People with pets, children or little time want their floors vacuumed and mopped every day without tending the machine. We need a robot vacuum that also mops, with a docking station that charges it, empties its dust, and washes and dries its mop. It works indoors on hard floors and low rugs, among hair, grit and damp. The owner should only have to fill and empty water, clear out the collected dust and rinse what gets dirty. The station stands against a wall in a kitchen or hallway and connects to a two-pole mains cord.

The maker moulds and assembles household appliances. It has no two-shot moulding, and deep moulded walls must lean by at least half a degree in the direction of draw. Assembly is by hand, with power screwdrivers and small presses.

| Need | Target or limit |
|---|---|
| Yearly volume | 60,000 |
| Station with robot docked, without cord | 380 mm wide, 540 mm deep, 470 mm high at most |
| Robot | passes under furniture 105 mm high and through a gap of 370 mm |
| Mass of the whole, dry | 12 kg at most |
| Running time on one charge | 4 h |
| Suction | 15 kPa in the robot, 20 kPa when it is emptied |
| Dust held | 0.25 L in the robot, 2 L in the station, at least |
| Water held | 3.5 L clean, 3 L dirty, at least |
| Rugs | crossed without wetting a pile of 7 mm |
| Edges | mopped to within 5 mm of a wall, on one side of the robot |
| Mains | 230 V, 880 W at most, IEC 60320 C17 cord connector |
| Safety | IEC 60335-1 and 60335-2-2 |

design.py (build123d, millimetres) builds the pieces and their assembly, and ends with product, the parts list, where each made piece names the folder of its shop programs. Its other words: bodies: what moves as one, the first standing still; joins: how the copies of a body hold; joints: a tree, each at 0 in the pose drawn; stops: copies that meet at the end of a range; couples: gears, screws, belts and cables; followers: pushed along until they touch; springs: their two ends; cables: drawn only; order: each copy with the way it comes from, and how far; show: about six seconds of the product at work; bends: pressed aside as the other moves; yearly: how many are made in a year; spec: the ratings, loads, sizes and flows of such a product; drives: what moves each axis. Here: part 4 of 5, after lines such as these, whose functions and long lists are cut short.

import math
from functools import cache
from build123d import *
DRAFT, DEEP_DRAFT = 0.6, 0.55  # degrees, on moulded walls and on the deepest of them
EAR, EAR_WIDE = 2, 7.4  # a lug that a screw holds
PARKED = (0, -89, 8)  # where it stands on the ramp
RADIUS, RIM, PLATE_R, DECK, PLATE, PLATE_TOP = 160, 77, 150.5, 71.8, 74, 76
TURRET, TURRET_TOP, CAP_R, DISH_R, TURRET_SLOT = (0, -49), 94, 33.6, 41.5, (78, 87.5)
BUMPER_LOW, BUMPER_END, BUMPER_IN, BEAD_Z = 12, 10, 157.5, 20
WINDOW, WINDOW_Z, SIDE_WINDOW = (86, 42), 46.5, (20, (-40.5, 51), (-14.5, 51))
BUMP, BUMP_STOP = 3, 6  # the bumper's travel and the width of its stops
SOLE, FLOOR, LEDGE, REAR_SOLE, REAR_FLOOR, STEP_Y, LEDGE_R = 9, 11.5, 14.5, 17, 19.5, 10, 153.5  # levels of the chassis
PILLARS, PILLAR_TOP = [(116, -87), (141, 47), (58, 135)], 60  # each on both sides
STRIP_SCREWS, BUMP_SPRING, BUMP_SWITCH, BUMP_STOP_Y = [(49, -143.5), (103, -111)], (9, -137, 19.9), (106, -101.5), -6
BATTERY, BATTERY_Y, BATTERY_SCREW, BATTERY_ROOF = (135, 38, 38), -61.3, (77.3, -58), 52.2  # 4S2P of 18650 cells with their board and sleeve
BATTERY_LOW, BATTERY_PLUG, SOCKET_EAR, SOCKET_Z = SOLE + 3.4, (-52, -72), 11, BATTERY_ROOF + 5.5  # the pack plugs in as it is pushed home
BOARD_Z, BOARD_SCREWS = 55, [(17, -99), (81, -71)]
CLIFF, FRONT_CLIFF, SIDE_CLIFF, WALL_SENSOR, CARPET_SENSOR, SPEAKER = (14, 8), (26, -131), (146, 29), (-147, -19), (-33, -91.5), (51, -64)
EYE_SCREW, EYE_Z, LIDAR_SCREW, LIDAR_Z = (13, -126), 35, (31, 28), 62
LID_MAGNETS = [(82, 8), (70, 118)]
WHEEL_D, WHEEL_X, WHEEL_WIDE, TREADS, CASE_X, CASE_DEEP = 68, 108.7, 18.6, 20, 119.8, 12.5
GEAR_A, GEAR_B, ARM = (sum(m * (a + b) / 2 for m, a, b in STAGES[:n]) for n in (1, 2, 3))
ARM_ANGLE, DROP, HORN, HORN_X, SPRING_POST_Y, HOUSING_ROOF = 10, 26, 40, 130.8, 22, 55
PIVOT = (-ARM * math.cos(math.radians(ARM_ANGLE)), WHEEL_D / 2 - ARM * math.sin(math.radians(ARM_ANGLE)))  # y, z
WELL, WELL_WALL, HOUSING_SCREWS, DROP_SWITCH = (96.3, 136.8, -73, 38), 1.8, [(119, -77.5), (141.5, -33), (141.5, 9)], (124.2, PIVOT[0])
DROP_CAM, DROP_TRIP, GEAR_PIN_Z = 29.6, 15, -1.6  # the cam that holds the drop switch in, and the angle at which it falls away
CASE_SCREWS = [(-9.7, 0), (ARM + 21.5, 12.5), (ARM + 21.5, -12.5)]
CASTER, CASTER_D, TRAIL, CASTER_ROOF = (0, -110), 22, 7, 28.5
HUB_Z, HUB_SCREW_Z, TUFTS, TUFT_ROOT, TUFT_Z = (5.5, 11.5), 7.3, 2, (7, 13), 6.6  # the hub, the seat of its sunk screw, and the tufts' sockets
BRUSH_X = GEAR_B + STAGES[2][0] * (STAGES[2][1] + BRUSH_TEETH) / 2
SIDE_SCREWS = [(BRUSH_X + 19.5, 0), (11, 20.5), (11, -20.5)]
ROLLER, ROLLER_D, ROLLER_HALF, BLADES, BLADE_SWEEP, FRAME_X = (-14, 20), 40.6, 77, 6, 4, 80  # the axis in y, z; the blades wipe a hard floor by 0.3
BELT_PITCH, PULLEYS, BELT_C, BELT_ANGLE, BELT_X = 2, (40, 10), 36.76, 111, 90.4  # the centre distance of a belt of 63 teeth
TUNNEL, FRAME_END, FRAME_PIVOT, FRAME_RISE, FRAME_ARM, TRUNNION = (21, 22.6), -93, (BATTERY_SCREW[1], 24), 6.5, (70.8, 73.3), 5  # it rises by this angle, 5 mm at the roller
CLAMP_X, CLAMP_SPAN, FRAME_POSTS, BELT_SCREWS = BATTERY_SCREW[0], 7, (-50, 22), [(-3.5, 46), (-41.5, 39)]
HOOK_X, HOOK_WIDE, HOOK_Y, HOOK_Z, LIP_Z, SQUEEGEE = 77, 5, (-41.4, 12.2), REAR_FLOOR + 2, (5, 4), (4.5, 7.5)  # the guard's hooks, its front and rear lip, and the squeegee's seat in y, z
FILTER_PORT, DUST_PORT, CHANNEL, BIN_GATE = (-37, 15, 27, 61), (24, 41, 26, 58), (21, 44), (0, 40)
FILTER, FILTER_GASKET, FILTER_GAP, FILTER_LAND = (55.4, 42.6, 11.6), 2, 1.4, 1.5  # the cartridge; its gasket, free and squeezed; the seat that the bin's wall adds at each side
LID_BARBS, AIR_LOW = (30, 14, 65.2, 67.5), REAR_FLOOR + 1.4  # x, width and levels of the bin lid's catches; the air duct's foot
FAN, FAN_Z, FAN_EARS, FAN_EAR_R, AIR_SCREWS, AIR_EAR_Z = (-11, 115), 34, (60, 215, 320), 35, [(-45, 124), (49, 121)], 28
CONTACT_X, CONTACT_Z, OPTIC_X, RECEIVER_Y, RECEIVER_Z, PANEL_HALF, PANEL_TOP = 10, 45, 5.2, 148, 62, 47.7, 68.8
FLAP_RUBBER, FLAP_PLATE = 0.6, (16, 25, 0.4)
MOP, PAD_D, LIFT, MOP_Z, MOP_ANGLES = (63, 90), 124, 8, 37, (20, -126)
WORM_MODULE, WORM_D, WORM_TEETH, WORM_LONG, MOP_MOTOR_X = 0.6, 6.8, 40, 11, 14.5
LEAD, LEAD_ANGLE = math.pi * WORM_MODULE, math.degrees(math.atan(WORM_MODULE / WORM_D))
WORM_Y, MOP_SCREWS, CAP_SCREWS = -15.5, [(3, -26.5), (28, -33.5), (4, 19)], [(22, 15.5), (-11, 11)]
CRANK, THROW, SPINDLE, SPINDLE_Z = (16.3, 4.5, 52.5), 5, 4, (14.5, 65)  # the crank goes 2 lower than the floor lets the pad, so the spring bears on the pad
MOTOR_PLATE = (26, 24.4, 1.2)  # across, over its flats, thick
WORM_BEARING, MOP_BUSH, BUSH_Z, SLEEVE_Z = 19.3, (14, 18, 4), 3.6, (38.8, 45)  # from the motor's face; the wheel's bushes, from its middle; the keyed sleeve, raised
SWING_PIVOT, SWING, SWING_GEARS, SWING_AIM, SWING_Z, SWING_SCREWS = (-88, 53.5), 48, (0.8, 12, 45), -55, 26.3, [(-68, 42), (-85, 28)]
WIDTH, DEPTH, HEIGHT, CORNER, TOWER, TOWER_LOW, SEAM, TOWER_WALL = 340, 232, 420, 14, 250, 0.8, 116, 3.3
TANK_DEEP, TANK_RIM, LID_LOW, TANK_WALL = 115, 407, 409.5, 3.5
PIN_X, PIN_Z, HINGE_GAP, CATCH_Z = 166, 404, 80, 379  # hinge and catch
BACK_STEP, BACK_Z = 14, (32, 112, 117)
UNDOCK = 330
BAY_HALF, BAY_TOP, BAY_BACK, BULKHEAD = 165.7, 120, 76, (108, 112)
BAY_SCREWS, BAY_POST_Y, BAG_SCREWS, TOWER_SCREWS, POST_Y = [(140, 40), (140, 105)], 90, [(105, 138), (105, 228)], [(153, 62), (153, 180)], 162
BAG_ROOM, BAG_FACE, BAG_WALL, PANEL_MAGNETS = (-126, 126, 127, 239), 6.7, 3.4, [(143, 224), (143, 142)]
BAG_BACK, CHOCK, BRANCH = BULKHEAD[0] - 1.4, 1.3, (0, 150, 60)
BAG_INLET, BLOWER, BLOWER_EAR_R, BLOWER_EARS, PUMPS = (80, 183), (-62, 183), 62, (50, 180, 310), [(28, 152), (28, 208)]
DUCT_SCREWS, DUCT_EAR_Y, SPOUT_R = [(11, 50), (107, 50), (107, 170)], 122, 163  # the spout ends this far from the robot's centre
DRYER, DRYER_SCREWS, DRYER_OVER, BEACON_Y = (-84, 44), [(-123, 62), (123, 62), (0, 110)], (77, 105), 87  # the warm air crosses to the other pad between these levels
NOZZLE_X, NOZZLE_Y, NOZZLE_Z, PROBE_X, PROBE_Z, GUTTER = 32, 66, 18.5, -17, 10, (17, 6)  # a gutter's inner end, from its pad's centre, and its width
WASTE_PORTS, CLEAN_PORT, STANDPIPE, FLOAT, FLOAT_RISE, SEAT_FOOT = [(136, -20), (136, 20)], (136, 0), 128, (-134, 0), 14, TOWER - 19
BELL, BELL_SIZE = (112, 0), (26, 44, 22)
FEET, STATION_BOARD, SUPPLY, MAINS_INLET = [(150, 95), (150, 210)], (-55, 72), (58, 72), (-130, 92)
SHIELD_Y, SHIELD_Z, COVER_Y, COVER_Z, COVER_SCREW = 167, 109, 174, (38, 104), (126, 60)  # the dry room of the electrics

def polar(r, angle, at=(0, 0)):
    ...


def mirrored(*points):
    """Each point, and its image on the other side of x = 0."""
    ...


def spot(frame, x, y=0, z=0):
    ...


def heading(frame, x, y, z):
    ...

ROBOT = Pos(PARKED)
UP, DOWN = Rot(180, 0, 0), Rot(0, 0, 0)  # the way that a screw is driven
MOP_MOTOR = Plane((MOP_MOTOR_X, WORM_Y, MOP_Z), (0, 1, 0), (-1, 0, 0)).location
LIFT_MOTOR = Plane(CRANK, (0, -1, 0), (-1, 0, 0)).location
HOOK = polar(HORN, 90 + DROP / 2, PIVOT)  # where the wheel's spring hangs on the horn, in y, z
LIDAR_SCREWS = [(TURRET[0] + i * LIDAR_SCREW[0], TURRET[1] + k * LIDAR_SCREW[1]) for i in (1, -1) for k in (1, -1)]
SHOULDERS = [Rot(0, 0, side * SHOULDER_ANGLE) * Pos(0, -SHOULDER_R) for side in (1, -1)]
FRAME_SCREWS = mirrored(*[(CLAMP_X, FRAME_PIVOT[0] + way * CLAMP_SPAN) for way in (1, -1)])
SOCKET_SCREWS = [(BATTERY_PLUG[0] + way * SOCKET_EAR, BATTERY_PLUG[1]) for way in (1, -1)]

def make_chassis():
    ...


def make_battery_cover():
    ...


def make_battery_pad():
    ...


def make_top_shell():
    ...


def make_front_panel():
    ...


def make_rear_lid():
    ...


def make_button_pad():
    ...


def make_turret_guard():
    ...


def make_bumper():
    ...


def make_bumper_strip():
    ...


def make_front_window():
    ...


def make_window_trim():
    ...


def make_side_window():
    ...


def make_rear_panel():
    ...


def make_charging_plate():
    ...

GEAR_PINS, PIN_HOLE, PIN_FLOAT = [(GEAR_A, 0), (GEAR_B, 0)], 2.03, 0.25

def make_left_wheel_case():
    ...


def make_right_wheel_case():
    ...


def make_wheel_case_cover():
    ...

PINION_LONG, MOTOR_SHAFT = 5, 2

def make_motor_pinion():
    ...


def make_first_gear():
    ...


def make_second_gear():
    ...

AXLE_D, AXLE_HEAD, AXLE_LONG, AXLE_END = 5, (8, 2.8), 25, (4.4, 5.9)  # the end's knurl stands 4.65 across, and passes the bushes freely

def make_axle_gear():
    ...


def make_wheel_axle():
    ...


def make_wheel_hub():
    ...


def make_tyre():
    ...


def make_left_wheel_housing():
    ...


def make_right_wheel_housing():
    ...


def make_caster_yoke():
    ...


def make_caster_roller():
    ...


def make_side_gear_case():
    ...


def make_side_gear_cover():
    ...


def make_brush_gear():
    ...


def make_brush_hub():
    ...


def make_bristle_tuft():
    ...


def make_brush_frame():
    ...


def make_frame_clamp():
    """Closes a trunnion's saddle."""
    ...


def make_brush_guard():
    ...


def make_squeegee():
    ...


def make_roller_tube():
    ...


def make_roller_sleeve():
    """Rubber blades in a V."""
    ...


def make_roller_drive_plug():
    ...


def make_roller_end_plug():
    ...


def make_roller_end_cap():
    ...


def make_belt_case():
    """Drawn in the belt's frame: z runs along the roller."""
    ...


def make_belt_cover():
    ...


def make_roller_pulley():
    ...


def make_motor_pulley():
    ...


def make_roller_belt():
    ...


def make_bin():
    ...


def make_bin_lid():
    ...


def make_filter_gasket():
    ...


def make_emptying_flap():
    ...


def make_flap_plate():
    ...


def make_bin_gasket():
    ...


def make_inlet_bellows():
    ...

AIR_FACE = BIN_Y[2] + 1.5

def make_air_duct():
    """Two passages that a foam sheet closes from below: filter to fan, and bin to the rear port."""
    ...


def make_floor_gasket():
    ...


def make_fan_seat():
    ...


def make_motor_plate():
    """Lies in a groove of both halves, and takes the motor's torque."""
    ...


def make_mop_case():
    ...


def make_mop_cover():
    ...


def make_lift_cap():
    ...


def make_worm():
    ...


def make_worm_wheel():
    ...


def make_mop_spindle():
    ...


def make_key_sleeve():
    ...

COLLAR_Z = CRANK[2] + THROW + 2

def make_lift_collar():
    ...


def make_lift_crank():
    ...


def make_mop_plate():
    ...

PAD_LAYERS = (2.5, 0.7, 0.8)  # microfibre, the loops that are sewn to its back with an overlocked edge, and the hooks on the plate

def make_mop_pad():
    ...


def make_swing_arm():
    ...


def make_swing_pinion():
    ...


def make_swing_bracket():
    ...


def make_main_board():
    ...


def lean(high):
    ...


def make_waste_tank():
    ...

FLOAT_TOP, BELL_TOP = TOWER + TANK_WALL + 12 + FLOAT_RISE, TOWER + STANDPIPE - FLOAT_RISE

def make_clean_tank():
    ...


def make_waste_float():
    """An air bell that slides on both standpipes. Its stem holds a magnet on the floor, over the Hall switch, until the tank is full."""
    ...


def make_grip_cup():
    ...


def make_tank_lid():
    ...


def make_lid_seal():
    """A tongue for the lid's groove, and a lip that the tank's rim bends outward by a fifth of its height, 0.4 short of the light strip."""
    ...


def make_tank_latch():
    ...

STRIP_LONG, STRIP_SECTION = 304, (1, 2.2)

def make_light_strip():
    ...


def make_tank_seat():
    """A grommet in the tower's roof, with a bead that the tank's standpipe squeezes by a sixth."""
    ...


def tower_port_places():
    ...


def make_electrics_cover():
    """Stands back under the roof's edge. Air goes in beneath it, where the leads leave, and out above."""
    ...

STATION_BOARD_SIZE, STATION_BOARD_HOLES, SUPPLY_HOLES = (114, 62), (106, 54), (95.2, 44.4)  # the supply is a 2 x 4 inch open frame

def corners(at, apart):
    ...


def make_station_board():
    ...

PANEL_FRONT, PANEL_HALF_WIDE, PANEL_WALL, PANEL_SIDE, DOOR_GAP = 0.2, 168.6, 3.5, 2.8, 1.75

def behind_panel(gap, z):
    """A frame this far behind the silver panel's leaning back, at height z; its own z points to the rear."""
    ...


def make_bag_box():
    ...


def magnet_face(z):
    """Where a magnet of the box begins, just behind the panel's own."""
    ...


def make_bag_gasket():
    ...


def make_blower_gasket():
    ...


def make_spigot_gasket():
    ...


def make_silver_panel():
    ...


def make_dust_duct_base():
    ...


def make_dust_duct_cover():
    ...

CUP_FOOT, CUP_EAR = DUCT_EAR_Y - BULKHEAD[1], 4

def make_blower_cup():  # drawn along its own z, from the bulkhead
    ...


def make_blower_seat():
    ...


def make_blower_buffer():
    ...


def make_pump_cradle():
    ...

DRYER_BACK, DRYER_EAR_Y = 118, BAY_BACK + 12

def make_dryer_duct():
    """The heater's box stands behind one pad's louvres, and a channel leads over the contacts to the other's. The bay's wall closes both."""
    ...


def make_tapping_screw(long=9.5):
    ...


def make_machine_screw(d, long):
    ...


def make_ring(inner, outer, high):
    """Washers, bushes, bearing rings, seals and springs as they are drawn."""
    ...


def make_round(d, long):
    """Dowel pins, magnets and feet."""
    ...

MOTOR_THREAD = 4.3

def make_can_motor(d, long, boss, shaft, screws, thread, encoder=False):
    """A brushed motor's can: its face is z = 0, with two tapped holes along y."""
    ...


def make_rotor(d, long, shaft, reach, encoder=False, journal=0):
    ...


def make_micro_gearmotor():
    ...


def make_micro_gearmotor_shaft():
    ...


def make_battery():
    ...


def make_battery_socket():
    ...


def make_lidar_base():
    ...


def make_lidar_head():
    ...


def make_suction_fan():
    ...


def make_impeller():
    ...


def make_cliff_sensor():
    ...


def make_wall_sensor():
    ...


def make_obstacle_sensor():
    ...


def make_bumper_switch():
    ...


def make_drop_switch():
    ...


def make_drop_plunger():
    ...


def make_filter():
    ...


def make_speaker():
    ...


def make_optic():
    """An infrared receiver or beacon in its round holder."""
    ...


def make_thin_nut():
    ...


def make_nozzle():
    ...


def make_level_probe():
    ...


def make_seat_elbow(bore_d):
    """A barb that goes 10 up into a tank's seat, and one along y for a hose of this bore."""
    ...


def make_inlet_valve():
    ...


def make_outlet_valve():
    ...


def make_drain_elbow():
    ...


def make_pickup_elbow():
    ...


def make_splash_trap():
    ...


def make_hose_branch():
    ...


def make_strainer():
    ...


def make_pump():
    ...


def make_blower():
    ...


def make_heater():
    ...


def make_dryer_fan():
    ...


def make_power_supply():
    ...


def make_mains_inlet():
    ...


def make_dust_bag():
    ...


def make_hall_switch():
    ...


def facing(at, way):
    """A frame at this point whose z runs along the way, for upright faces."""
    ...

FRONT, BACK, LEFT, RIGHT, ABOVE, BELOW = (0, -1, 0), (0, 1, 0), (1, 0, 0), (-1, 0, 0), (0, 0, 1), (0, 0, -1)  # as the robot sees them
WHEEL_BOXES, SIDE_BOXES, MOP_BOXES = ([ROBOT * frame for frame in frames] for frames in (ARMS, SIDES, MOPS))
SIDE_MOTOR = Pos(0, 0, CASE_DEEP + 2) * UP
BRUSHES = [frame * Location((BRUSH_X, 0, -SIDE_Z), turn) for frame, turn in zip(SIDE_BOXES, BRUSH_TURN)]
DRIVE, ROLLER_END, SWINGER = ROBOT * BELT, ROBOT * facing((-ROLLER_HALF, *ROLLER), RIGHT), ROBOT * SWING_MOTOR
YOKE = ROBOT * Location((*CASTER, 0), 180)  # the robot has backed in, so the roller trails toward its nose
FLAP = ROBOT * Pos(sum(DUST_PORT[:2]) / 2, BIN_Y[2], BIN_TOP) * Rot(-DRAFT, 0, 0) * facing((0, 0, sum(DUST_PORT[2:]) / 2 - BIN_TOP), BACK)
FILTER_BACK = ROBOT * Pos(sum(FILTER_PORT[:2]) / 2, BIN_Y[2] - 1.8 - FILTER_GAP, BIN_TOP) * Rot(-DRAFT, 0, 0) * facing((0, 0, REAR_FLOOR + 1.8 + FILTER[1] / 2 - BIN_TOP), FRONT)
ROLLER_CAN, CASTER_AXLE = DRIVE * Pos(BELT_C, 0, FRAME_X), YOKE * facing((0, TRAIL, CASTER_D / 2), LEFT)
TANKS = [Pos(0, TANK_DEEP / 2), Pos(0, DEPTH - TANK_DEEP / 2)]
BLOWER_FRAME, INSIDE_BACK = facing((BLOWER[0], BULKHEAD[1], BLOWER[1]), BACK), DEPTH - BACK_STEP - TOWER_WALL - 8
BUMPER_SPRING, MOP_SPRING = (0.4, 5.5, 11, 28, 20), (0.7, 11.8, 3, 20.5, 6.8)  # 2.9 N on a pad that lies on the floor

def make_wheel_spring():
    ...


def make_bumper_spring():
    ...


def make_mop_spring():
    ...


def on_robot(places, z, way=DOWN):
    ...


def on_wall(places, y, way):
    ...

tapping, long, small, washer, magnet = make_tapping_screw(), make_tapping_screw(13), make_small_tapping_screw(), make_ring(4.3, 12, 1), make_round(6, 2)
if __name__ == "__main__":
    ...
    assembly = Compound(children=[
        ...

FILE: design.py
        *[at * make_thin_nut() for at in on_wall(mirrored((CONTACT_X, CONTACT_Z + PARKED[2])), BAY_BACK + 7, BACK)],  # Contact nut
        *[at * make_optic() for at in on_wall(mirrored((OPTIC_X, RECEIVER_Z + PARKED[2])), BEACON_Y, FRONT)],  # Beacon
        *[at * make_nozzle() for at in on_wall(mirrored((NOZZLE_X, NOZZLE_Z)), BAY_BACK, FRONT)],  # Nozzle
        facing((PROBE_X, BAY_BACK, NOZZLE_Z), FRONT) * make_level_probe(),  # Level probe-1
        facing((0, BAY_BACK, NOZZLE_Z), FRONT) * make_drain_elbow(),  # Drain elbow-1
        make_dryer_duct(),  # Dryer duct-1
        *[at * tapping for at in on_wall(DRYER_SCREWS, BAY_BACK + 12 + EAR, BACK)],  # Dryer screw
        facing((DRYER[0], DRYER_BACK - 2.2, DRYER[1]), FRONT) * make_heater(),  # Heater-1
        facing((DRYER[0], DRYER_BACK, DRYER[1]), BACK) * make_dryer_fan(),  # Dryer fan-1
        *[at * make_machine_screw(4, 25) for at in on_wall(corners(DRYER, (50, 50))[::3], DRYER_BACK + 15, BACK)],  # Heater screw
        make_bag_box(),  # Bag box-1
        *[at * long for at in on_wall(mirrored(*BAG_SCREWS), BAG_BACK - BAG_WALL, FRONT)],  # Bag box screw
        behind_panel(DOOR_GAP, 0) * Rot(180, 0, 0) * make_bag_gasket(),  # Bag gasket-1
        on_wall([BLOWER], BAG_BACK, BACK)[0] * make_blower_gasket(),  # Blower gasket-1
        on_wall([BAG_INLET], BAG_BACK, BACK)[0] * make_spigot_gasket(),  # Spigot gasket-1
        make_dust_bag(),  # Dust bag-1
        *[facing((x, magnet_face(z), z), BACK) * make_round(10, 2) for x, z in mirrored(*PANEL_MAGNETS)],  # Box magnet
        make_silver_panel(),  # Silver panel-1
        *[Pos(x, 0) * behind_panel(0, z) * make_round(10, 2) for x, z in mirrored(*PANEL_MAGNETS)],  # Panel magnet
        make_dust_duct_base(),  # Dust duct base-1
        make_dust_duct_cover(),  # Dust duct cover-1
        *[at * tapping for at in on_wall(DUCT_SCREWS, DUCT_EAR_Y + EAR, BACK)],  # Duct screw
        BLOWER_FRAME * make_blower_seat(),  # Blower seat-1
        BLOWER_FRAME * make_blower(),  # Blower-1
        BLOWER_FRAME * make_blower_buffer(),  # Blower buffer-1
        BLOWER_FRAME * make_blower_cup(),  # Blower cup-1
        *[at * long for at in on_wall([polar(BLOWER_EAR_R, a, BLOWER) for a in BLOWER_EARS], DUCT_EAR_Y + CUP_EAR, BACK)],  # Blower screw
        *[at * make_pump_cradle() for at in on_wall(PUMPS, BULKHEAD[1], BACK)],  # Pump cradle
        on_wall(PUMPS, BULKHEAD[1] + 3, BACK)[0] * make_pump(),  # Water pump-1
        on_wall(PUMPS, BULKHEAD[1] + 3, BACK)[1] * make_pump(),  # Vacuum pump-1
        *[at * make_ring(5, 7.6, 5) for at in on_wall([(PUMPS[0][0] + x, PUMPS[0][1]) for x in (6, -6)], BULKHEAD[1] + 65, BACK)],  # Hose clip
        Pos(BRANCH) * make_hose_branch(),  # Hose branch-1
        facing((STATION_BOARD[0], INSIDE_BACK, STATION_BOARD[1]), FRONT) * make_station_board(),  # Station board-1
        facing((SUPPLY[0], INSIDE_BACK, SUPPLY[1]), FRONT) * make_power_supply(),  # Power supply-1
        *[at * tapping for at in on_wall(corners(STATION_BOARD, STATION_BOARD_HOLES) + corners(SUPPLY, SUPPLY_HOLES), INSIDE_BACK - 1.6, FRONT)],  # Electrics screw
        facing((MAINS_INLET[0], DEPTH - BACK_STEP, MAINS_INLET[1]), BACK) * make_mains_inlet(),  # Mains inlet-1
        make_electrics_cover(),  # Electrics cover-1
        *[at * tapping for at in on_wall(mirrored(COVER_SCREW), COVER_Y - 2, FRONT)],  # Cover screw
        *[Pos(*at, TOWER) * make_tank_seat() for at in sum(tower_port_places(), [])],  # Tank seat
        Pos(*tower_port_places()[0][0], SEAT_FOOT) * make_seat_elbow(6),  # Waste elbow-1
        Pos(*tower_port_places()[0][1], SEAT_FOOT) * make_seat_elbow(4),  # Seat elbow-1
        Location((*tower_port_places()[1][0], SEAT_FOOT), 90) * make_seat_elbow(4),  # Seat elbow-2
        Pos(BELL[0], TANK_DEEP / 2, TOWER - 4.4 + lean(BULKHEAD[0] - TANK_DEEP / 2)) * Rot(-DEEP_DRAFT, 0, 0) * make_hall_switch(),  # Hall switch-1
        Pos(FLOAT[0], DEPTH - TANK_DEEP / 2, TOWER - TOWER_WALL - lean(DEPTH - TANK_DEEP / 2 - SEAM + 1)) * Rot(-DEEP_DRAFT, 0, 0) * make_hall_switch(),  # Hall switch-2
        # its tanks
        TANKS[0] * make_waste_tank(),  # Waste tank-1
        TANKS[1] * make_clean_tank(),  # Clean tank-1
        Pos(0, STRIP_SECTION[0] / 2, TANK_RIM + STRIP_SECTION[1] / 2) * make_light_strip(),  # Light strip-1
        *[at * make_tank_lid() for at in TANKS],  # Tank lid
        *[at * make_grip_cup() for at in TANKS],  # Grip cup
        *[at * make_lid_seal() for at in TANKS],  # Lid seal
        *[at * make_tank_latch() for at in TANKS],  # Tank latch
        *[at * facing((-PIN_X, -13, PIN_Z), BACK) * make_round(2, 26) for at in TANKS],  # Hinge pin
        *[at * facing((PIN_X, -13, PIN_Z), BACK) * make_round(2, 26) for at in TANKS],  # Latch pin
        TANKS[0] * make_waste_float(),  # Waste float-1
        TANKS[0] * Pos(*BELL, TOWER + TANK_WALL) * magnet,  # Float magnet-1
        TANKS[0] * Pos(*WASTE_PORTS[1], TOWER + STANDPIPE) * make_splash_trap(),  # Splash trap-1
        TANKS[0] * Pos(*WASTE_PORTS[0], TOWER + STANDPIPE) * make_inlet_valve(),  # Inlet valve-1
        TANKS[1] * Pos(*FLOAT, TOWER + TANK_WALL) * make_ring(8.2, 24, 12),  # Float-1
        TANKS[1] * Pos(*FLOAT, FLOAT_TOP) * washer,  # Float washer-1
        TANKS[1] * Pos(*FLOAT, FLOAT_TOP + 1) * tapping,  # Float screw-1
        TANKS[1] * Pos(*CLEAN_PORT, TOWER + STANDPIPE) * make_pickup_elbow(),  # Pickup elbow-1
        TANKS[1] * Pos(*CLEAN_PORT, TOWER + 11) * make_outlet_valve(),  # Outlet valve-1
        TANKS[1] * Pos(80, 0, TOWER + TANK_WALL) * make_strainer(),  # Strainer-1
        # the robot's chassis, battery and sensors
        ROBOT * make_chassis(),  # Chassis-1
        ROBOT * Pos(0, BATTERY_Y, BATTERY_LOW + BATTERY[2] / 2) * make_battery(),  # Battery-1
        ROBOT * make_battery_socket(),  # Battery socket-1
        *[at * small for at in on_robot(SOCKET_SCREWS, SOCKET_Z + EAR)],  # Socket screw
        ROBOT * Pos(0, BATTERY_Y, SOLE + 2) * make_battery_pad(),  # Battery pad-1
        ROBOT * make_battery_cover(),  # Battery cover-1
        *[at * make_tapping_screw(8) for at in on_robot(mirrored(BATTERY_SCREW), SOLE + 2.5, UP)],  # Battery screw
        *[at * make_cliff_sensor() for at in on_robot(mirrored(FRONT_CLIFF), FLOOR) + on_robot(mirrored(SIDE_CLIFF), REAR_FLOOR, Rot(0, 0, 90)) + [ROBOT * at * Pos(0, 0, FLOOR) for at in SHOULDERS]],  # Cliff sensor
        ROBOT * Pos(*WALL_SENSOR) * make_wall_sensor(),  # Wall sensor-1
        ROBOT * Pos(*CARPET_SENSOR, FLOOR) * make_round(10, 7),  # Carpet sensor-1
        ROBOT * Pos(0, EYE_SCREW[1] - 4.5, EYE_Z) * make_obstacle_sensor(),  # Obstacle sensor-1
        *[at * small for at in on_robot(mirrored(EYE_SCREW), EYE_Z + 1 + EAR)],  # Sensor screw
        *[at * make_bumper_switch() for at in on_robot(mirrored(BUMP_SWITCH), REAR_SOLE)],  # Bumper switch
        ROBOT * Pos(*SPEAKER, BATTERY_ROOF) * make_speaker(),  # Speaker-1
        ROBOT * Pos(0, 0, BOARD_Z) * make_main_board(),  # Main board-1
        *[at * tapping for at in on_robot(mirrored(*BOARD_SCREWS), BOARD_Z + 1.6)],  # Board screw
        # caster
        YOKE * make_caster_yoke(),  # Caster yoke-1
        CASTER_AXLE * make_caster_roller(),  # Caster roller-1
        CASTER_AXLE * Pos(0, 0, -12) * make_round(3, 24),  # Caster pin-1
        ROBOT * Pos(*CASTER, CASTER_ROOF + 9.2) * washer,  # Pivot washer-1
        ROBOT * Pos(*CASTER, CASTER_ROOF + 10.2) * tapping,  # Pivot screw-1
        # wheel modules, and the gears that they share with the side brushes
        WHEEL_BOXES[0] * make_left_wheel_case(),  # Left wheel case-1
        WHEEL_BOXES[1] * make_right_wheel_case(),  # Right wheel case-1
        *[at * make_wheel_case_cover() for at in WHEEL_BOXES],  # Wheel case cover
        *[at * Pos(*hole, CASE_DEEP - 0.4) * small for at in WHEEL_BOXES for hole in CASE_SCREWS],  # Case screw
        *[at * make_can_motor(24.4, 31, 6.4, MOTOR_SHAFT, 17, 3, True) for at in WHEEL_BOXES],  # Wheel motor
        *[at * make_rotor(24.4, 31, MOTOR_SHAFT, 12, True) for at in WHEEL_BOXES],  # Wheel rotor
        *[at * Pos(0, y, 2) * make_machine_screw(3, 5) for at in WHEEL_BOXES + [at * SIDE_MOTOR for at in SIDE_BOXES] for y in (8.5, -8.5)],  # Motor screw
        *[at * Pos(0, 0, 2.5) * make_motor_pinion() for at in WHEEL_BOXES + SIDE_BOXES],  # Motor pinion
        *[at * Pos(*hole, GEAR_PIN_Z) * make_round(2, 16) for at in WHEEL_BOXES + SIDE_BOXES for hole in GEAR_PINS],  # Gear pin
        *[at * Pos(GEAR_A, 0) * make_first_gear() for at in WHEEL_BOXES + SIDE_BOXES],  # First gear
        *[at * Pos(GEAR_B, 0) * make_second_gear() for at in WHEEL_BOXES + SIDE_BOXES],  # Second gear
        *[at * Pos(ARM, 0) * make_axle_gear() for at in WHEEL_BOXES],  # Axle gear
        *[at * Pos(ARM, 0, 7.7 - AXLE_HEAD[1]) * make_wheel_axle() for at in WHEEL_BOXES],  # Wheel axle
        *[at * Pos(ARM, 0, z) * make_ring(5, 9, 5) for at in WHEEL_BOXES for z in (-3, -14)],  # Axle bush
        *[at * Pos(ARM, 0, WHEEL_X - CASE_X) * make_wheel_hub() for at in WHEEL_BOXES],  # Wheel hub
        *[at * Pos(ARM, 0, WHEEL_X - CASE_X) * make_tyre() for at in WHEEL_BOXES],  # Tyre
        ROBOT * make_left_wheel_housing(),  # Left wheel housing-1
        ROBOT * make_right_wheel_housing(),  # Right wheel housing-1
        *[at * tapping for at in on_robot(mirrored(*HOUSING_SCREWS), PIVOT[1] + EAR)],  # Housing screw
        *[ROBOT * facing((x, SPRING_POST_Y, HOOK[1]), FRONT) * make_wheel_spring() for x in (HORN_X, -HORN_X)],  # Wheel spring
        *[at * make_drop_switch() for at in on_robot(mirrored(DROP_SWITCH), HOUSING_ROOF + 2)],  # Drop switch
        *[at * make_drop_plunger() for at in on_robot(mirrored(DROP_SWITCH), HOUSING_ROOF + 2)],  # Drop plunger
        # side brushes
        *[at * make_side_gear_case() for at in SIDE_BOXES],  # Side gear case
        *[at * make_side_gear_cover() for at in SIDE_BOXES],  # Side gear cover
        *[at * Pos(*hole, CASE_DEEP + 2) * long for at in SIDE_BOXES for hole in SIDE_SCREWS],  # Side gear screw
        *[at * SIDE_MOTOR * make_can_motor(24.4, 18, 6.4, MOTOR_SHAFT, 17, 3) for at in SIDE_BOXES],  # Brush motor
        *[at * SIDE_MOTOR * make_rotor(24.4, 18, MOTOR_SHAFT, 12) for at in SIDE_BOXES],  # Brush rotor
        *[at * Pos(BRUSH_X, 0) * make_brush_gear() for at in SIDE_BOXES],  # Brush gear
        *[at * make_brush_hub() for at in BRUSHES],  # Brush hub
        *[at * Rot(0, 0, 360 / TUFTS * k) * make_bristle_tuft() for at in BRUSHES for k in range(TUFTS)],  # Bristle tuft
        *[at * Pos(0, 0, HUB_SCREW_Z) * UP * small for at in BRUSHES],  # Brush screw
        # roller
        ROBOT * make_brush_frame(),  # Brush frame-1
        *[at * make_frame_clamp() for at in on_robot(mirrored((CLAMP_X, FRAME_PIVOT[0])), FRAME_PIVOT[1])],  # Frame clamp
        *[at * tapping for at in on_robot(FRAME_SCREWS, FRAME_PIVOT[1] + EAR)],  # Frame screw
        ROBOT * make_brush_guard(),  # Brush guard-1
        ROBOT * facing((0, SQUEEGEE[0], SQUEEGEE[1] / 2 + 0.05), BACK) * make_squeegee(),  # Squeegee-1
        DRIVE * make_roller_tube(),  # Roller tube-1
        DRIVE * make_roller_sleeve(),  # Roller sleeve-1
        DRIVE * Pos(0, 0, ROLLER_HALF) * make_roller_drive_plug(),  # Roller drive plug-1
        ROLLER_END * make_roller_end_plug(),  # Roller end plug-1
        ROLLER_END * Pos(0, 0, -7.5) * make_round(4, 14),  # Roller pin-1
        ROLLER_END * Pos(0, 0, 1.5) * make_ring(4, 5.6, 4),  # End bearing inner-1
        ROLLER_END * Pos(0, 0, 1.5) * make_ring(5.7, 9, 4),  # End bearing outer-1
        ROLLER_END * make_roller_end_cap(),  # Roller end cap-1
        DRIVE * make_belt_case(),  # Belt case-1
        *[ROBOT * facing((FRAME_X + EAR, *at), LEFT) * tapping for at in BELT_SCREWS],  # Belt case screw
        DRIVE * make_belt_cover(),  # Belt cover-1
        DRIVE * Pos(0, 0, FRAME_X + 1.2) * make_ring(8, 10.6, 5),  # Pulley bearing inner-1
        DRIVE * Pos(0, 0, FRAME_X + 1.2) * make_ring(10.7, 16, 5),  # Pulley bearing outer-1
        DRIVE * make_roller_pulley(),  # Roller pulley-1
        DRIVE * Pos(BELT_C, 0) * make_motor_pulley(),  # Motor pulley-1
        DRIVE * make_roller_belt(),  # Roller belt-1
        ROLLER_CAN * make_can_motor(27.7, 37.8, 10, 2.3, 16, 2.5),  # Roller motor-1
        ROLLER_CAN * make_rotor(27.7, 37.8, 2.3, 13.6),  # Roller rotor-1
        *[ROLLER_CAN * Pos(0, y, 2) * make_machine_screw(2.5, 5) for y in (8, -8)],  # Roller motor screw
        # the air's way
        ROBOT * make_inlet_bellows(),  # Inlet bellows-1
        ROBOT * make_bin(),  # Bin-1
        ROBOT * make_bin_lid(),  # Bin lid-1
        FILTER_BACK * make_filter(),  # Filter-1
        FILTER_BACK * Pos(0, 0, -FILTER_GASKET) * make_filter_gasket(),  # Filter gasket-1
        FLAP * make_emptying_flap(),  # Emptying flap-1
        FLAP * Pos(0, (DUST_PORT[3] - DUST_PORT[2] - 1 - FLAP_PLATE[1]) / 2, FLAP_RUBBER) * make_flap_plate(),  # Flap plate-1
        ROBOT * Pos(0, AIR_FACE, AIR_LOW) * Rot(-DRAFT, 0, 0) * facing((0, 0, -AIR_LOW), FRONT) * make_bin_gasket(),  # Bin gasket-1
        ROBOT * Pos(0, 0, REAR_FLOOR) * make_floor_gasket(),  # Floor gasket-1
        ROBOT * make_air_duct(),  # Air duct-1
        *[at * tapping for at in on_robot(AIR_SCREWS, AIR_EAR_Z + EAR)],  # Air duct screw
        ROBOT * Pos(*FAN, FAN_Z - 2) * make_fan_seat(),  # Fan seat-1
        ROBOT * Pos(*FAN, FAN_Z) * make_suction_fan(),  # Suction fan-1
        ROBOT * Pos(*FAN, FAN_Z) * make_impeller(),  # Impeller-1
        *[at * tapping for at in on_robot([polar(FAN_EAR_R, a, FAN) for a in FAN_EARS], FAN_Z + 6 + EAR)],  # Fan screw
        # mops
        *[at * make_mop_case() for at in MOP_BOXES],  # Mop case
        *[at * make_mop_cover() for at in MOP_BOXES],  # Mop cover
        *[at * Pos(*hole, MOP_Z + EAR) * long for at in MOP_BOXES for hole in MOP_SCREWS],  # Mop screw
        *[at * Pos(0, 0, z) * make_ring(*MOP_BUSH) for at in MOP_BOXES for z in (MOP_Z - BUSH_Z - MOP_BUSH[2], MOP_Z + BUSH_Z)],  # Mop bush
        *[at * Pos(0, 0, 23.1) * make_ring(7, 12, 2.5) for at in MOP_BOXES],  # Lip seal
        *[at * MOP_MOTOR * make_can_motor(24.4, 31, 6.4, MOTOR_SHAFT, 17, 3) for at in MOP_BOXES],  # Mop motor
        *[at * MOP_MOTOR * make_rotor(24.4, 31, MOTOR_SHAFT, WORM_BEARING + 3.3, False, 4) for at in MOP_BOXES],  # Mop rotor
        *[at * MOP_MOTOR * make_motor_plate() for at in MOP_BOXES],  # Motor plate
        *[at * MOP_MOTOR * Pos(0, y, MOTOR_PLATE[2]) * make_machine_screw(3, 5) for at in MOP_BOXES for y in (8.5, -8.5)],  # Motor plate screw
        *[at * MOP_MOTOR * Pos(0, 0, MOP_MOTOR_X - LEAD) * make_worm() for at in MOP_BOXES],  # Worm
        *[at * MOP_MOTOR * Pos(0, 0, WORM_BEARING) * make_ring(2, 3.3, 3) for at in MOP_BOXES],  # Worm bearing inner
        *[at * MOP_MOTOR * Pos(0, 0, WORM_BEARING) * make_ring(3.4, 6, 3) for at in MOP_BOXES],  # Worm bearing outer
        *[at * Pos(0, 0, MOP_Z) * make_worm_wheel() for at in MOP_BOXES],  # Worm wheel
        *[at * make_mop_spindle() for at in MOP_BOXES],  # Mop spindle
        *[at * make_key_sleeve() for at in MOP_BOXES],  # Key sleeve
        *[at * make_lift_collar() for at in MOP_BOXES],  # Lift collar
        *[at * Pos(0, 0, COLLAR_Z + 2) * make_ring(9.2, 15, 0.5) for at in MOP_BOXES],  # Thrust washer
        *[at * Pos(0, 0, COLLAR_Z + 2.5) * make_mop_spring() for at in MOP_BOXES],  # Mop spring
        *[at * LIFT_MOTOR * make_micro_gearmotor() for at in MOP_BOXES],  # Gearmotor
        *[at * LIFT_MOTOR * make_micro_gearmotor_shaft() for at in MOP_BOXES],  # Gearmotor shaft
        *[at * LIFT_MOTOR * make_lift_crank() for at in MOP_BOXES],  # Lift crank
        *[at * make_lift_cap() for at in MOP_BOXES],  # Lift cap
        *[at * Pos(*hole, CRANK[2] + EAR) * small for at in MOP_BOXES for hole in CAP_SCREWS],  # Cap screw
        *[at * make_mop_plate() for at in MOP_BOXES],  # Mop plate
        *[at * Pos(0, 0, SPINDLE_Z[0] - 2) * magnet for at in MOP_BOXES],  # Mop magnet
        *[at * Pos(0, 0, LIFT) * make_mop_pad() for at in MOP_BOXES],  # Mop pad
        *[at * Pos(0, 0, LIFT + PAD_LAYERS[0]) * make_ring(30, PAD_D, PAD_LAYERS[1]) for at in MOP_BOXES],  # Loop disc
        *[at * Pos(0, 0, LIFT + sum(PAD_LAYERS[:2])) * make_ring(30, PAD_D - 4, PAD_LAYERS[2]) for at in MOP_BOXES],  # Hook disc
        ROBOT * make_swing_arm(),  # Swing arm-1
        ROBOT * Pos(*SWING_PIVOT, 29.2) * washer,  # Pivot washer-2
        ROBOT * Pos(*SWING_PIVOT, 30.2) * tapping,  # Pivot screw-2
        ROBOT * make_swing_bracket(),  # Swing bracket-1
        *[at * small for at in on_robot(SWING_SCREWS, SWING_Z + 1.5)],  # Bracket screw
        SWINGER * make_micro_gearmotor(),  # Gearmotor-3
        SWINGER * make_micro_gearmotor_shaft(),  # Gearmotor shaft-3
        *[SWINGER * Pos(x, 0, 1.5) * make_machine_screw(1.6, 3) for x in (4.5, -4.5)],  # Gearmotor screw
        SWINGER * make_swing_pinion(),  # Swing pinion-1
        # bumper and shells
        ROBOT * make_bumper(),  # Bumper-1
        ROBOT * make_bumper_strip(),  # Bumper strip-1
        *[at * make_tapping_screw(8) for at in on_robot(mirrored(*STRIP_SCREWS), BUMPER_LOW + 0.2, UP)],  # Strip screw
        *[ROBOT * facing(at, FRONT) * make_bumper_spring() for at in mirrored(BUMP_SPRING)],  # Bumper spring
        ROBOT * make_front_window(),  # Front window-1
        ROBOT * make_window_trim(),  # Window trim-1
        ROBOT * make_side_window(),  # Side window-1
        ROBOT * Pos(0, 0, 2 * SIDE_WINDOW[1][1]) * Rot(0, 180, 0) * make_side_window(),  # Side window-2
        ROBOT * make_rear_panel(),  # Rear panel-1
        *[ROBOT * at * make_charging_plate() for at in on_wall(mirrored((CONTACT_X, CONTACT_Z)), 158, BACK)],  # Charging plate
        *[ROBOT * at * make_optic() for at in on_wall(mirrored((OPTIC_X, RECEIVER_Z)), RECEIVER_Y, BACK)],  # Dock receiver
        ROBOT * make_top_shell(),  # Top shell-1
        *[at * tapping for at in on_robot(mirrored(*PILLARS), PILLAR_TOP - 2.2, UP)],  # Shell screw
        ROBOT * make_front_panel(),  # Front panel-1
        ROBOT * make_button_pad(),  # Button pad-1
        ROBOT * make_rear_lid(),  # Rear lid-1
        *[at * magnet for at in on_robot(mirrored(*LID_MAGNETS), PLATE - 3.7)],  # Shell magnet
        *[at * magnet for at in on_robot(mirrored(*LID_MAGNETS), PLATE - 1.6)],  # Lid magnet
        ROBOT * Pos(*TURRET) * make_turret_guard(),  # Turret guard-1

        ROBOT * Pos(*TURRET) * make_lidar_base(),  # Lidar base-1
        ROBOT * Pos(*TURRET) * make_lidar_head(),  # Lidar head-1
        *[at * tapping for at in on_robot(LIDAR_SCREWS, LIDAR_Z - 2, UP)],  # Lidar screw
    ])


# ---------------------------------------------------------------- the product

def copies(name, first, last=None):
    """Name-1 to Name-first, or Name-first to Name-last."""
    return [f"{name}-{k}" for k in (range(first, last + 1) if last else range(1, first + 1))]


def nth(k, *names):
    return [f"{name}-{k}" for name in names]


def share(k, name, each):
    """The copies that belong to the k-th of several like modules."""
    return copies(name, (k - 1) * each + 1, k * each)


def made(material, finish, *names, **words):
    return {name: {"folder": name.lower().replace(" ", "_"), "material": material, "finish": finish, **words} for name in names}


def standard(part, *names):
    return {name: {"bought": part} for name in names}


def unit(what, material, finish, **grams):
    return {name.replace("_", " "): {"bought": what, "material": material, "finish": finish, "grams": g} for name, g in grams.items()}


def tapped(d, pitch, places, start, end):
    return [{"male": False, "d": d, "pitch": pitch, "from": [*at, start], "to": [*at, end]} for at in places]


def world(*at):
    return spot(ROBOT, *at)


def hinge(name, on, frame, at=(0, 0, 0), axis=ABOVE, **words):
    return {"name": name, "type": "hinge", "on": on, "moves": name, "at": spot(frame, *at), "axis": heading(frame, *axis), **words}


def slide(name, on, at, axis, travel, **words):
    return {"name": name, "type": "slide", "on": on, "moves": name, "at": at, "axis": axis, "range": travel, **words}


def mesh(follows, drive, ratio, *between):
    return {"follows": follows, "drive": drive, "ratio": ratio, "between": between}


def drive(joint, by, rated, peak, rpm):
    return {"joint": joint, "by": by, "rated": rated, "peak": peak, "speed": 6 * rpm}


def put(names, way=ABOVE, travel=120):
    return {"put": [names] if isinstance(names, str) else names, "from": way, "travel": travel}


def group(name, first, *steps):
    return {"group": name, "steps": [{"put": [first] if isinstance(first, str) else first}, *steps]}


def each(way, *names):
    """One step for each name or list of names, all from the same side."""
    return [put(name, way) for name in names]


BLACK, GLOSS, GREY, SILVER, WHITE = "#1b1b1d plastic", "#141416 glossy plastic", "#4b4c4e plastic", "#a9aaac paint", "#e8e6df plastic"
pieces = {
    **made("ABS", BLACK, "Chassis", "Battery cover", "Top shell", "Bumper strip", "Rear panel", "Left wheel case", "Right wheel case", "Wheel case cover", "Wheel hub", "Left wheel housing",
           "Right wheel housing", "Side gear cover", "Brush frame", "Brush guard", "Roller tube", "Roller drive plug", "Roller end plug", "Roller end cap", "Belt case",
           "Belt cover", "Air duct", "Mop case", "Mop cover", "Lift cap", "Mop plate", "Swing bracket", "Bay", "Ramp", "Bag box", "Dust duct base", "Dust duct cover", "Frame clamp", "Grip cup"),
    **made("PC-ABS V0", BLACK, "Tower front", "Tower rear", "Blower cup", "Dryer duct", "Electrics cover"),
    **made("ABS", "#2e2f31 plastic", "Bumper"),
    **made("ABS", GREY, "Waste tank", "Clean tank", "Tank latch", "Wash tray", "Bin lid", "Waste float"),
    **made("ABS", SILVER, "Tank lid", "Silver panel", "Turret guard"),
    **made("ABS", "chrome", "Window trim"),
    **made("PC", GLOSS, "Front panel", "Rear lid", "Front window"),
    **made("PC", "#2e2f31 plastic", "Side window"),
    **made("PC", "clear", "Bin"),
    **made("acrylic", "#35d0d6 plastic", "Light strip"),
    **made("acetal (POM)", WHITE, "First gear", "Second gear", "Axle gear", "Brush gear", "Roller pulley", "Motor pulley", "Worm wheel", "Lift crank", "Swing arm", "Swing pinion"),
    **made("PA6", BLACK, "Caster yoke", "Caster roller", "Brush hub", "Side gear case", "Lift collar", "Key sleeve"),
    **made("galvanised steel DX51D", "zinc steel", "Motor plate"),
    **made("stainless steel 304", "steel", "Flap plate"),
    **made("brass C360", "brass", "Motor pinion", "Worm"),
    **made("brass C260", "nickel", "Charging plate"),
    **made("cold-heading steel C10C", "zinc steel", "Wheel axle"),
    **made("stainless steel 430", "steel", "Mop spindle"),
    **made("stainless steel 304", "steel", "Wheel spring", "Bumper spring", "Mop spring"),
    **made("rubber NR", "black rubber", "Tyre"),
    **made("rubber EPDM", "black rubber", "Port boot", "Blower seat", "Blower buffer", "Pump cradle", "Emptying flap", "Roller sleeve", "Squeegee", "Inlet bellows"),
    **made("silicone", "black rubber", "Button pad", "Lid seal", "Tank seat"),
    **made("foam", "black foam", "Bin gasket", "Filter gasket", "Battery pad", "Bag gasket", "Blower gasket", "Spigot gasket", "Floor gasket", "Fan seat"),  # closed-cell EPDM
    **made("fabric", "#75787d fabric", "Mop pad"),  # microfibre terry
    **made("FR4", "green", "Main board", "Station board"),
    **standard("TAPPING 2.9x9.5", *[f"{place} screw" for place in ("Tower", "Bay", "Ramp", "Dryer", "Duct", "Electrics", "Cover", "Float", "Board", "Pivot", "Housing", "Frame", "Belt case", "Air duct",
                                                                    "Fan", "Shell", "Lidar")]),
    **standard("TAPPING 2.9x13", "Bag box screw", "Blower screw", "Side gear screw", "Mop screw"),
    **standard("TAPPING 2.9x8", "Strip screw", "Battery screw"),
    **standard("TAPPING 2.2x6.5", "Sensor screw", "Case screw", "Brush screw", "Cap screw", "Bracket screw", "Socket screw"),
    **standard("ISO7045 M4x25", "Heater screw"),
    **standard("ISO7045 M3x5", "Motor screw", "Motor plate screw"),  # all screws in motors have a locking patch
    **standard("ISO7045 M2.5x5", "Roller motor screw"),
    **standard("ISO7045 M1.6x3", "Gearmotor screw"),
    **unit("knurled pin 2 x 16, knurled over 3 at one end", "stainless steel 304", "steel", Gear_pin=0.39),
    **unit("centre-grooved pin ISO8742 2 x 26", "stainless steel 304", "steel", Hinge_pin=0.64, Latch_pin=0.64),
    **unit("grooved pin ISO8745 3 x 24", "stainless steel 304", "steel", Caster_pin=1.33),
    **unit("grooved pin ISO8745 4 x 14", "stainless steel 304", "steel", Roller_pin=1.38),
    **standard("MAGNET 10x2", "Box magnet", "Panel magnet"),
    **standard("ISO4035 M6", "Contact nut"),
    **standard("MAGNET 6x2", "Float magnet", "Mop magnet", "Shell magnet", "Lid magnet"),
    **unit("stainless sealed ball bearing S684-2RS, 4 x 9 x 4", "stainless steel 420", "steel", End_bearing_inner=0.3, End_bearing_outer=0.7),
    **unit("stainless sealed ball bearing S688-2RS, 8 x 16 x 5", "stainless steel 420", "steel", Pulley_bearing_inner=1.3, Pulley_bearing_outer=2.7),
    **unit("shielded ball bearing 692ZZ, 2 x 6 x 3", "bearing steel 100Cr6", "steel", Worm_bearing_inner=0.1, Worm_bearing_outer=0.25),
    **unit("PTFE thrust washer 9.2 x 15 x 0.5", "PTFE", WHITE, Thrust_washer=0.12),
    **unit("loop fastener disc 124, sew-on", "nylon fabric", "#75787d fabric", Loop_disc=2.6),
    **unit("hook fastener disc 120, self-adhesive", "nylon fabric", "black fabric", Hook_disc=3.2),
    **unit("large washer ISO7093 M4, 12 x 1", "stainless steel 304", "steel", Pivot_washer=0.8, Float_washer=0.8),
    **unit("self-adhesive rubber foot 12 x 2", "rubber", "black rubber", Foot=0.3),
    **unit("sintered bronze bush 5 x 9 x 5", "sintered bronze", "bronze", Axle_bush=1.45),
    **unit("sintered bronze bush 14 x 18 x 4", "sintered bronze", "bronze", Mop_bush=2.7),
    **unit("lip seal 7 x 12 x 2.5", "rubber NBR", "black rubber", Lip_seal=0.3),
    **unit("timing belt GT2, 126 long, 6 wide", "rubber CR", "black rubber", Roller_belt=1.2),
    **unit("nylon bristle tuft 0.15 x 75", "nylon fabric", "#55565a fabric", Bristle_tuft=0.5),
    **unit("brushed DC motor 370, 14.4 V 6000 rpm 5 W, with Hall encoder", "steel", "zinc steel", Wheel_motor=40, Wheel_rotor=16),
    **unit("brushed DC motor 370, 14.4 V 7500 rpm 6 W, long shaft", "steel", "zinc steel", Mop_motor=37, Mop_rotor=15),
    **unit("brushed DC motor 310, 14.4 V 8500 rpm 1.5 W", "steel", "zinc steel", Brush_motor=21, Brush_rotor=8),
    **unit("brushed DC motor 385, 14.4 V 6000 rpm 10 W", "steel", "zinc steel", Roller_motor=50, Roller_rotor=22),
    **unit("micro metal gear motor N20, 12 V, 30 rpm, encoder", "steel", "zinc steel", Gearmotor=10, Gearmotor_shaft=0.55),
    **unit("brushless fan motor 14.4 V 45 W 15 kPa, with volute and driver", "PBT-GF30", BLACK, Suction_fan=105, Impeller=20),
    **unit("360 degree laser distance sensor 5 V 2 W, with belt motor", "ABS", BLACK, Lidar_base=95),
    **unit("360 degree laser distance sensor 5 V 2 W, with belt motor", "ABS", "#1f8f99 plastic", Lidar_head=55),
    **unit("lithium-ion battery 4S2P 14.4 V 6800 mAh, with protection board and thermistor", "lithium-ion cells", "blue plastic", Battery=410),
    **unit("battery socket, three sprung blades, 10 A", "PBT-GF30", BLACK, Battery_socket=2.5),
    **unit("line laser obstacle sensor 3.3 V 0.5 W", "ABS", "#3c3d42 plastic", Obstacle_sensor=16),
    **unit("infrared cliff sensor 3.3 V", "PC", BLACK, Cliff_sensor=1),
    **unit("infrared wall sensor 3.3 V", "PC", BLACK, Wall_sensor=4),
    **unit("ultrasonic carpet sensor 300 kHz 3.3 V", "aluminium", "aluminium", Carpet_sensor=1.2),
    **unit("slotted opto switch 3.3 V", "PC", BLACK, Bumper_switch=0.5),
    **unit("subminiature microswitch 0.1 A", "PBT-GF30", BLACK, Drop_switch=0.56, Drop_plunger=0.04),
    **unit("speaker 28 mm 8 ohm 1 W", "steel", "zinc steel", Speaker=6),
    **unit("infrared receiver 38 kHz 3.3 V, in holder", "PC", BLACK, Dock_receiver=0.5),
    **unit("infrared beacon 940 nm 3.3 V 50 mA, in holder with its resistor", "PC", BLACK, Beacon=0.5),
    **unit("pleated filter cartridge E11 in an ABS frame, 55 x 43 x 12", "ABS", WHITE, Filter=9),
    **unit("fleece dust bag 2.5 L with collar", "fabric", "white fabric", Dust_bag=28),
    **unit("spring-loaded charging contact M6, 3 A, 0.8 N at 2 mm of its 3 mm stroke", "brass", "nickel", Charging_pin=2.4),
    **unit("anti-drip elbow nozzle, opens at 0.2 bar, with 4 mm barb", "ABS", WHITE, Nozzle=0.7),  # holds the clean tank's head of 0.04 bar
    **unit("two-pin water level sensor 3.3 V, with stainless pins", "ABS", BLACK, Level_probe=1),
    **unit("hose elbow with two 6 mm barbs", "PP", WHITE, Waste_elbow=0.7),
    **unit("reducing hose elbow with 6 and 4 mm barbs", "PP", WHITE, Seat_elbow=0.6),
    **unit("spring band hose clip 6 mm", "stainless steel 304", "steel", Hose_clip=0.3),  # drawn with the hose's wall inside it
    **unit("plug-in duckbill check valve, 8 mm bore", "ABS", WHITE, Inlet_valve=1.6),  # the tank can be carried and tipped
    **unit("cartridge check valve 14 mm, opens at 0.06 bar", "ABS", WHITE, Outlet_valve=1.4),  # the standpipe stays full when the tank is lifted
    **unit("hose elbow with 6 mm barb", "ABS", WHITE, Drain_elbow=1.3),
    **unit("plug-in hose elbow with 4 mm barb", "ABS", WHITE, Pickup_elbow=1.2),
    **unit("Y hose connector with 4 mm barbs", "PP", WHITE, Hose_branch=0.6),  # hangs in its three hoses
    **unit("plug-in splash trap with hydrophobic membrane, 3 L/min", "ABS", WHITE, Splash_trap=2.5),
    **unit("suction strainer with 4 mm barb", "PP", WHITE, Strainer=2.5),
    **unit("magnetic ring float 24 x 12", "PP", WHITE, Float=3.6),
    **unit("Hall switch 3.3 V on its carrier", "FR4", "green", Hall_switch=0.6),
    **unit("diaphragm water pump 370, 24 V 5 W", "steel", "zinc steel", Water_pump=68),
    **unit("diaphragm vacuum pump 370, 24 V 6 W", "steel", "zinc steel", Vacuum_pump=68),
    **unit("vacuum blower 230 V 800 W, class II, with thermal cut-out", "steel", "zinc steel", Blower=950),
    **unit("PTC air heater 24 V 30 W with thermostat and thermal fuse", "aluminium", "aluminium", Heater=60),
    **unit("fan 60 x 15, 24 V 1.5 W", "PBT-GF30", BLACK, Dryer_fan=34),
    **unit("open-frame power supply 230 V to 24 V 80 W, class II, fused", "FR4", "green", Power_supply=125),
    **unit("mains inlet IEC 60320 C18, 10 A, snap-in", "PA6", BLACK, Mains_inlet=7),
}
for motor in ("Wheel motor", "Brush motor", "Mop motor"):
    pieces[motor]["threads"] = tapped(3, 0.5, [(0, 8.5), (0, -8.5)], 0, -MOTOR_THREAD)
pieces["Roller motor"]["threads"] = tapped(2.5, 0.45, [(0, 8), (0, -8)], 0, -MOTOR_THREAD)
pieces["Gearmotor"]["threads"] = tapped(1.6, 0.35, mirrored((4.5, 0)), 0, -2)
pieces["Charging pin"]["threads"] = [{"male": True, "d": 6, "pitch": 1, "from": [0, 0, 0], "to": [0, 0, -11.5]}]
pieces["Float screw"]["material"] = "stainless steel 304"
pieces["Heater"]["threads"] = tapped(4, 0.7, corners((0, 0), (50, 50)), 0, 16)

OUT, DOWN_THE_RAMP = {"undock": UNDOCK}, (0, -UNDOCK, -PARKED[2])
bodies = {
    "station": ["Tower front-1"],
    "robot": [*nth(1, "Chassis", "Battery", "Battery socket", "Battery pad", "Battery cover", "Wall sensor", "Carpet sensor", "Obstacle sensor", "Speaker", "Main board", "Left wheel housing",
                   "Right wheel housing", "Bin", "Bin lid", "Filter", "Filter gasket", "Emptying flap", "Flap plate", "Bin gasket", "Floor gasket", "Air duct", "Fan seat", "Suction fan", "Swing bracket", "Rear panel",
                   "Top shell", "Front panel", "Button pad", "Rear lid", "Turret guard", "Lidar base"), "Pivot washer-2", "Pivot screw-2", "Gearmotor-3",
              *[c for name, count in {"Battery screw": 2, "Socket screw": 2, "Cliff sensor": 6, "Sensor screw": 2, "Bumper switch": 2, "Board screw": 4, "Housing screw": 6, "Wheel spring": 2,
                                      "Drop switch": 2, "Side gear case": 2, "Side gear cover": 2, "Side gear screw": 6, "Brush motor": 2, "Frame clamp": 2, "Frame screw": 4, "Dock receiver": 2,
                                      "Air duct screw": 2, "Fan screw": 3, "Bracket screw": 2, "Gearmotor screw": 2, "Bumper spring": 2, "Charging plate": 2, "Shell screw": 6, "Shell magnet": 4,
                                      "Lid magnet": 4, "Lidar screw": 4}.items() for c in copies(name, count)], *copies("Motor screw", 5, 8), *copies("Gear pin", 5, 8)],
    "brush frame": [*nth(1, "Brush frame", "Brush guard", "Squeegee", "Inlet bellows", "End bearing outer", "Roller end cap", "Belt case", "Belt cover", "Pulley bearing outer", "Roller belt", "Roller motor"),
                    *copies("Belt case screw", 2), *copies("Roller motor screw", 2)],
    "bumper": [*nth(1, "Bumper", "Bumper strip", "Front window", "Window trim"), *copies("Side window", 2), *copies("Strip screw", 4)],
    "caster": nth(1, "Caster yoke", "Caster pin", "Pivot washer", "Pivot screw"),
    "caster roller": ["Caster roller-1"],
    "roller": nth(1, "Roller tube", "Roller sleeve", "Roller drive plug", "Roller end plug", "Roller pin", "End bearing inner", "Pulley bearing inner", "Roller pulley"),
    "roller rotor": nth(1, "Roller rotor", "Motor pulley"),
    "mop swing": ["Swing arm-1"],
    "swing rotor": ["Gearmotor shaft-3", "Swing pinion-1"],
    "lidar": ["Lidar head-1"],
    "fan": ["Impeller-1"],
}
joints = [
    slide("undock", "station", PARKED, DOWN_THE_RAMP, [0, UNDOCK], moves="robot", loose=True),  # it drives off on its own wheels, over the chocks and down the ramp
    slide("bumper", "robot", world(0, -RADIUS, BEAD_Z), BACK, [0, BUMP]),
    hinge("caster", "robot", ROBOT, (*CASTER, CASTER_ROOF), after=OUT),
    hinge("caster roller", "caster", CASTER_AXLE),
    hinge("brush frame", "robot", ROBOT, (0, *FRAME_PIVOT), LEFT, range=[0, FRAME_RISE]),  # its own weight keeps it down; a rug or sill lifts it
    hinge("roller", "brush frame", DRIVE),
    hinge("roller rotor", "brush frame", ROLLER_CAN),
    hinge("mop swing", "robot", ROBOT, (*SWING_PIVOT, 24), range=[0, SWING], after=OUT),
    hinge("swing rotor", "robot", SWINGER),
    hinge("lidar", "robot", ROBOT, (*TURRET, DECK)),
    hinge("fan", "robot", ROBOT, (*FAN, FAN_Z + 20)),
]
couples = [
    {"follows": "roller rotor", "drive": "roller", "between": nth(1, "Motor pulley", "Roller pulley"), "belt": "Roller belt-1"},
    mesh("swing rotor", "mop swing", SWING_GEARS[2] / SWING_GEARS[1], *nth(1, "Swing pinion", "Swing arm")),
]
drives = [
    drive("roller", nth(1, "Roller motor", "Roller rotor"), 0.05, 0.2, 1250),
    drive("mop swing", nth(3, "Gearmotor", "Gearmotor shaft"), 0.2, 0.6, 8),
    drive("lidar", nth(1, "Lidar base", "Lidar head"), 0.005, 0.015, 330),
    drive("fan", nth(1, "Suction fan", "Impeller"), 0.006, 0.01, 56000),
]
stops = [{"joint": "bumper", "at": at, "between": ["Bumper-1", "Chassis-1"]} for at in (0, BUMP)]
stops += [{"joint": "brush frame", "at": at, "between": ["Brush frame-1", shell]} for at, shell in ((0, "Chassis-1"), (FRAME_RISE, "Top shell-1"))]
stops += [{"joint": "mop swing", "at": at, "between": ["Swing arm-1", "Chassis-1"]} for at in (0, SWING)]  # the controller zeroes its count there
springs = [{"copy": f"Bumper spring-{k}", "from": ["robot", world(x, y, z)], "to": ["bumper", world(x, y - BUMPER_SPRING[4], z)]} for k, (x, y, z) in enumerate(mirrored(BUMP_SPRING), 1)]
followers = [{"joint": "brush frame", "between": ["Roller sleeve-1", "Ramp-1"], "toward": -1}]
joins = [
    *[[f"Foot-{k}", "Tower front-1" if k < 3 else "Tower rear-1", "glue"] for k in (1, 2, 3, 4)],
    *[[c, "Bay-1", "glue"] for c in (*copies("Nozzle", 2), *copies("Beacon", 2), "Level probe-1", "Drain elbow-1")],
    *[[elbow, f"Tank seat-{k}", "press"] for k, elbow in enumerate(("Waste elbow-1", *copies("Seat elbow", 2)), 1)],
    *[[f"Tank seat-{k}", "Tower front-1" if k < 3 else "Tower rear-1", "snap"] for k in (1, 2, 3)],
    *[[c, "Chassis-1", "glue"] for c in (*copies("Cliff sensor", 6), *copies("Bumper switch", 2), *nth(1, "Wall sensor", "Carpet sensor"))],  # hot-melt, which peels for repair
    *[join for k in (1, 2, 3, 4) for join in ([f"Shell magnet-{k}", "Top shell-1", "glue"], [f"Lid magnet-{k}", "Rear lid-1", "glue"], [*nth(k, "Shell magnet", "Lid magnet"), "magnet"],
                                               [f"Box magnet-{k}", "Bag box-1", "glue"], [f"Panel magnet-{k}", "Silver panel-1", "glue"], [*nth(k, "Box magnet", "Panel magnet"), "magnet"])],
    *[[*nth(1, a, b), how] for a, b, how in (
        ("Wash tray", "Ramp", "rests"), ("Bag gasket", "Bag box", "glue"), ("Dust bag", "Dust duct base", "press"), ("Dust duct base", "Dust duct cover", "weld"), ("Blower seat", "Blower", "press"),
        ("Blower buffer", "Blower", "press"), ("Water pump", "Pump cradle", "press"), ("Mains inlet", "Tower rear", "snap"), ("Hall switch", "Tower front", "glue"), ("Light strip", "Waste tank", "glue"),
        ("Port boot", "Dust duct base", "glue"), ("Blower gasket", "Bag box", "glue"), ("Spigot gasket", "Bag box", "glue"), ("Floor gasket", "Chassis", "glue"),
        ("Float magnet", "Waste float", "glue"), ("Splash trap", "Waste tank", "glue"), ("Pickup elbow", "Clean tank", "glue"), ("Strainer", "Clean tank", "rests"),
        ("Inlet valve", "Waste tank", "glue"), ("Outlet valve", "Clean tank", "glue"), ("Speaker", "Chassis", "glue"), ("Battery pad", "Battery cover", "glue"), ("Caster pin", "Caster yoke", "press"),
        ("Brush guard", "Brush frame", "snap"), ("Squeegee", "Brush guard", "glue"), ("Flap plate", "Emptying flap", "glue"), ("Roller sleeve", "Roller tube", "glue"),
        ("Roller drive plug", "Roller tube", "glue"), ("Roller end plug", "Roller tube", "glue"), ("Roller pin", "Roller end plug", "press"), ("End bearing inner", "Roller pin", "press"),
        ("End bearing outer", "Roller end cap", "press"), ("Pulley bearing outer", "Belt case", "press"), ("Pulley bearing inner", "Roller pulley", "press"), ("Motor pulley", "Roller rotor", "press"),
        ("Belt cover", "Belt case", "press"), ("Inlet bellows", "Brush frame", "glue"), ("Bin lid", "Bin", "snap"), ("Bin gasket", "Air duct", "glue"), ("Fan seat", "Air duct", "glue"),
        ("Filter gasket", "Filter", "glue"),  # acrylic transfer tape
        ("Front window", "Bumper", "glue"), ("Window trim", "Front window", "glue"), ("Front panel", "Top shell", "glue"))],
    ["Vacuum pump-1", "Pump cradle-2", "press"], ["Hall switch-2", "Tower rear-1", "glue"], ["Swing pinion-1", "Gearmotor shaft-3", "press"],
    ["Emptying flap-1", "Bin-1", "glue"],  # only above the port: the station's blower bends the rest open, and the robot's fan draws it shut
]
order = []
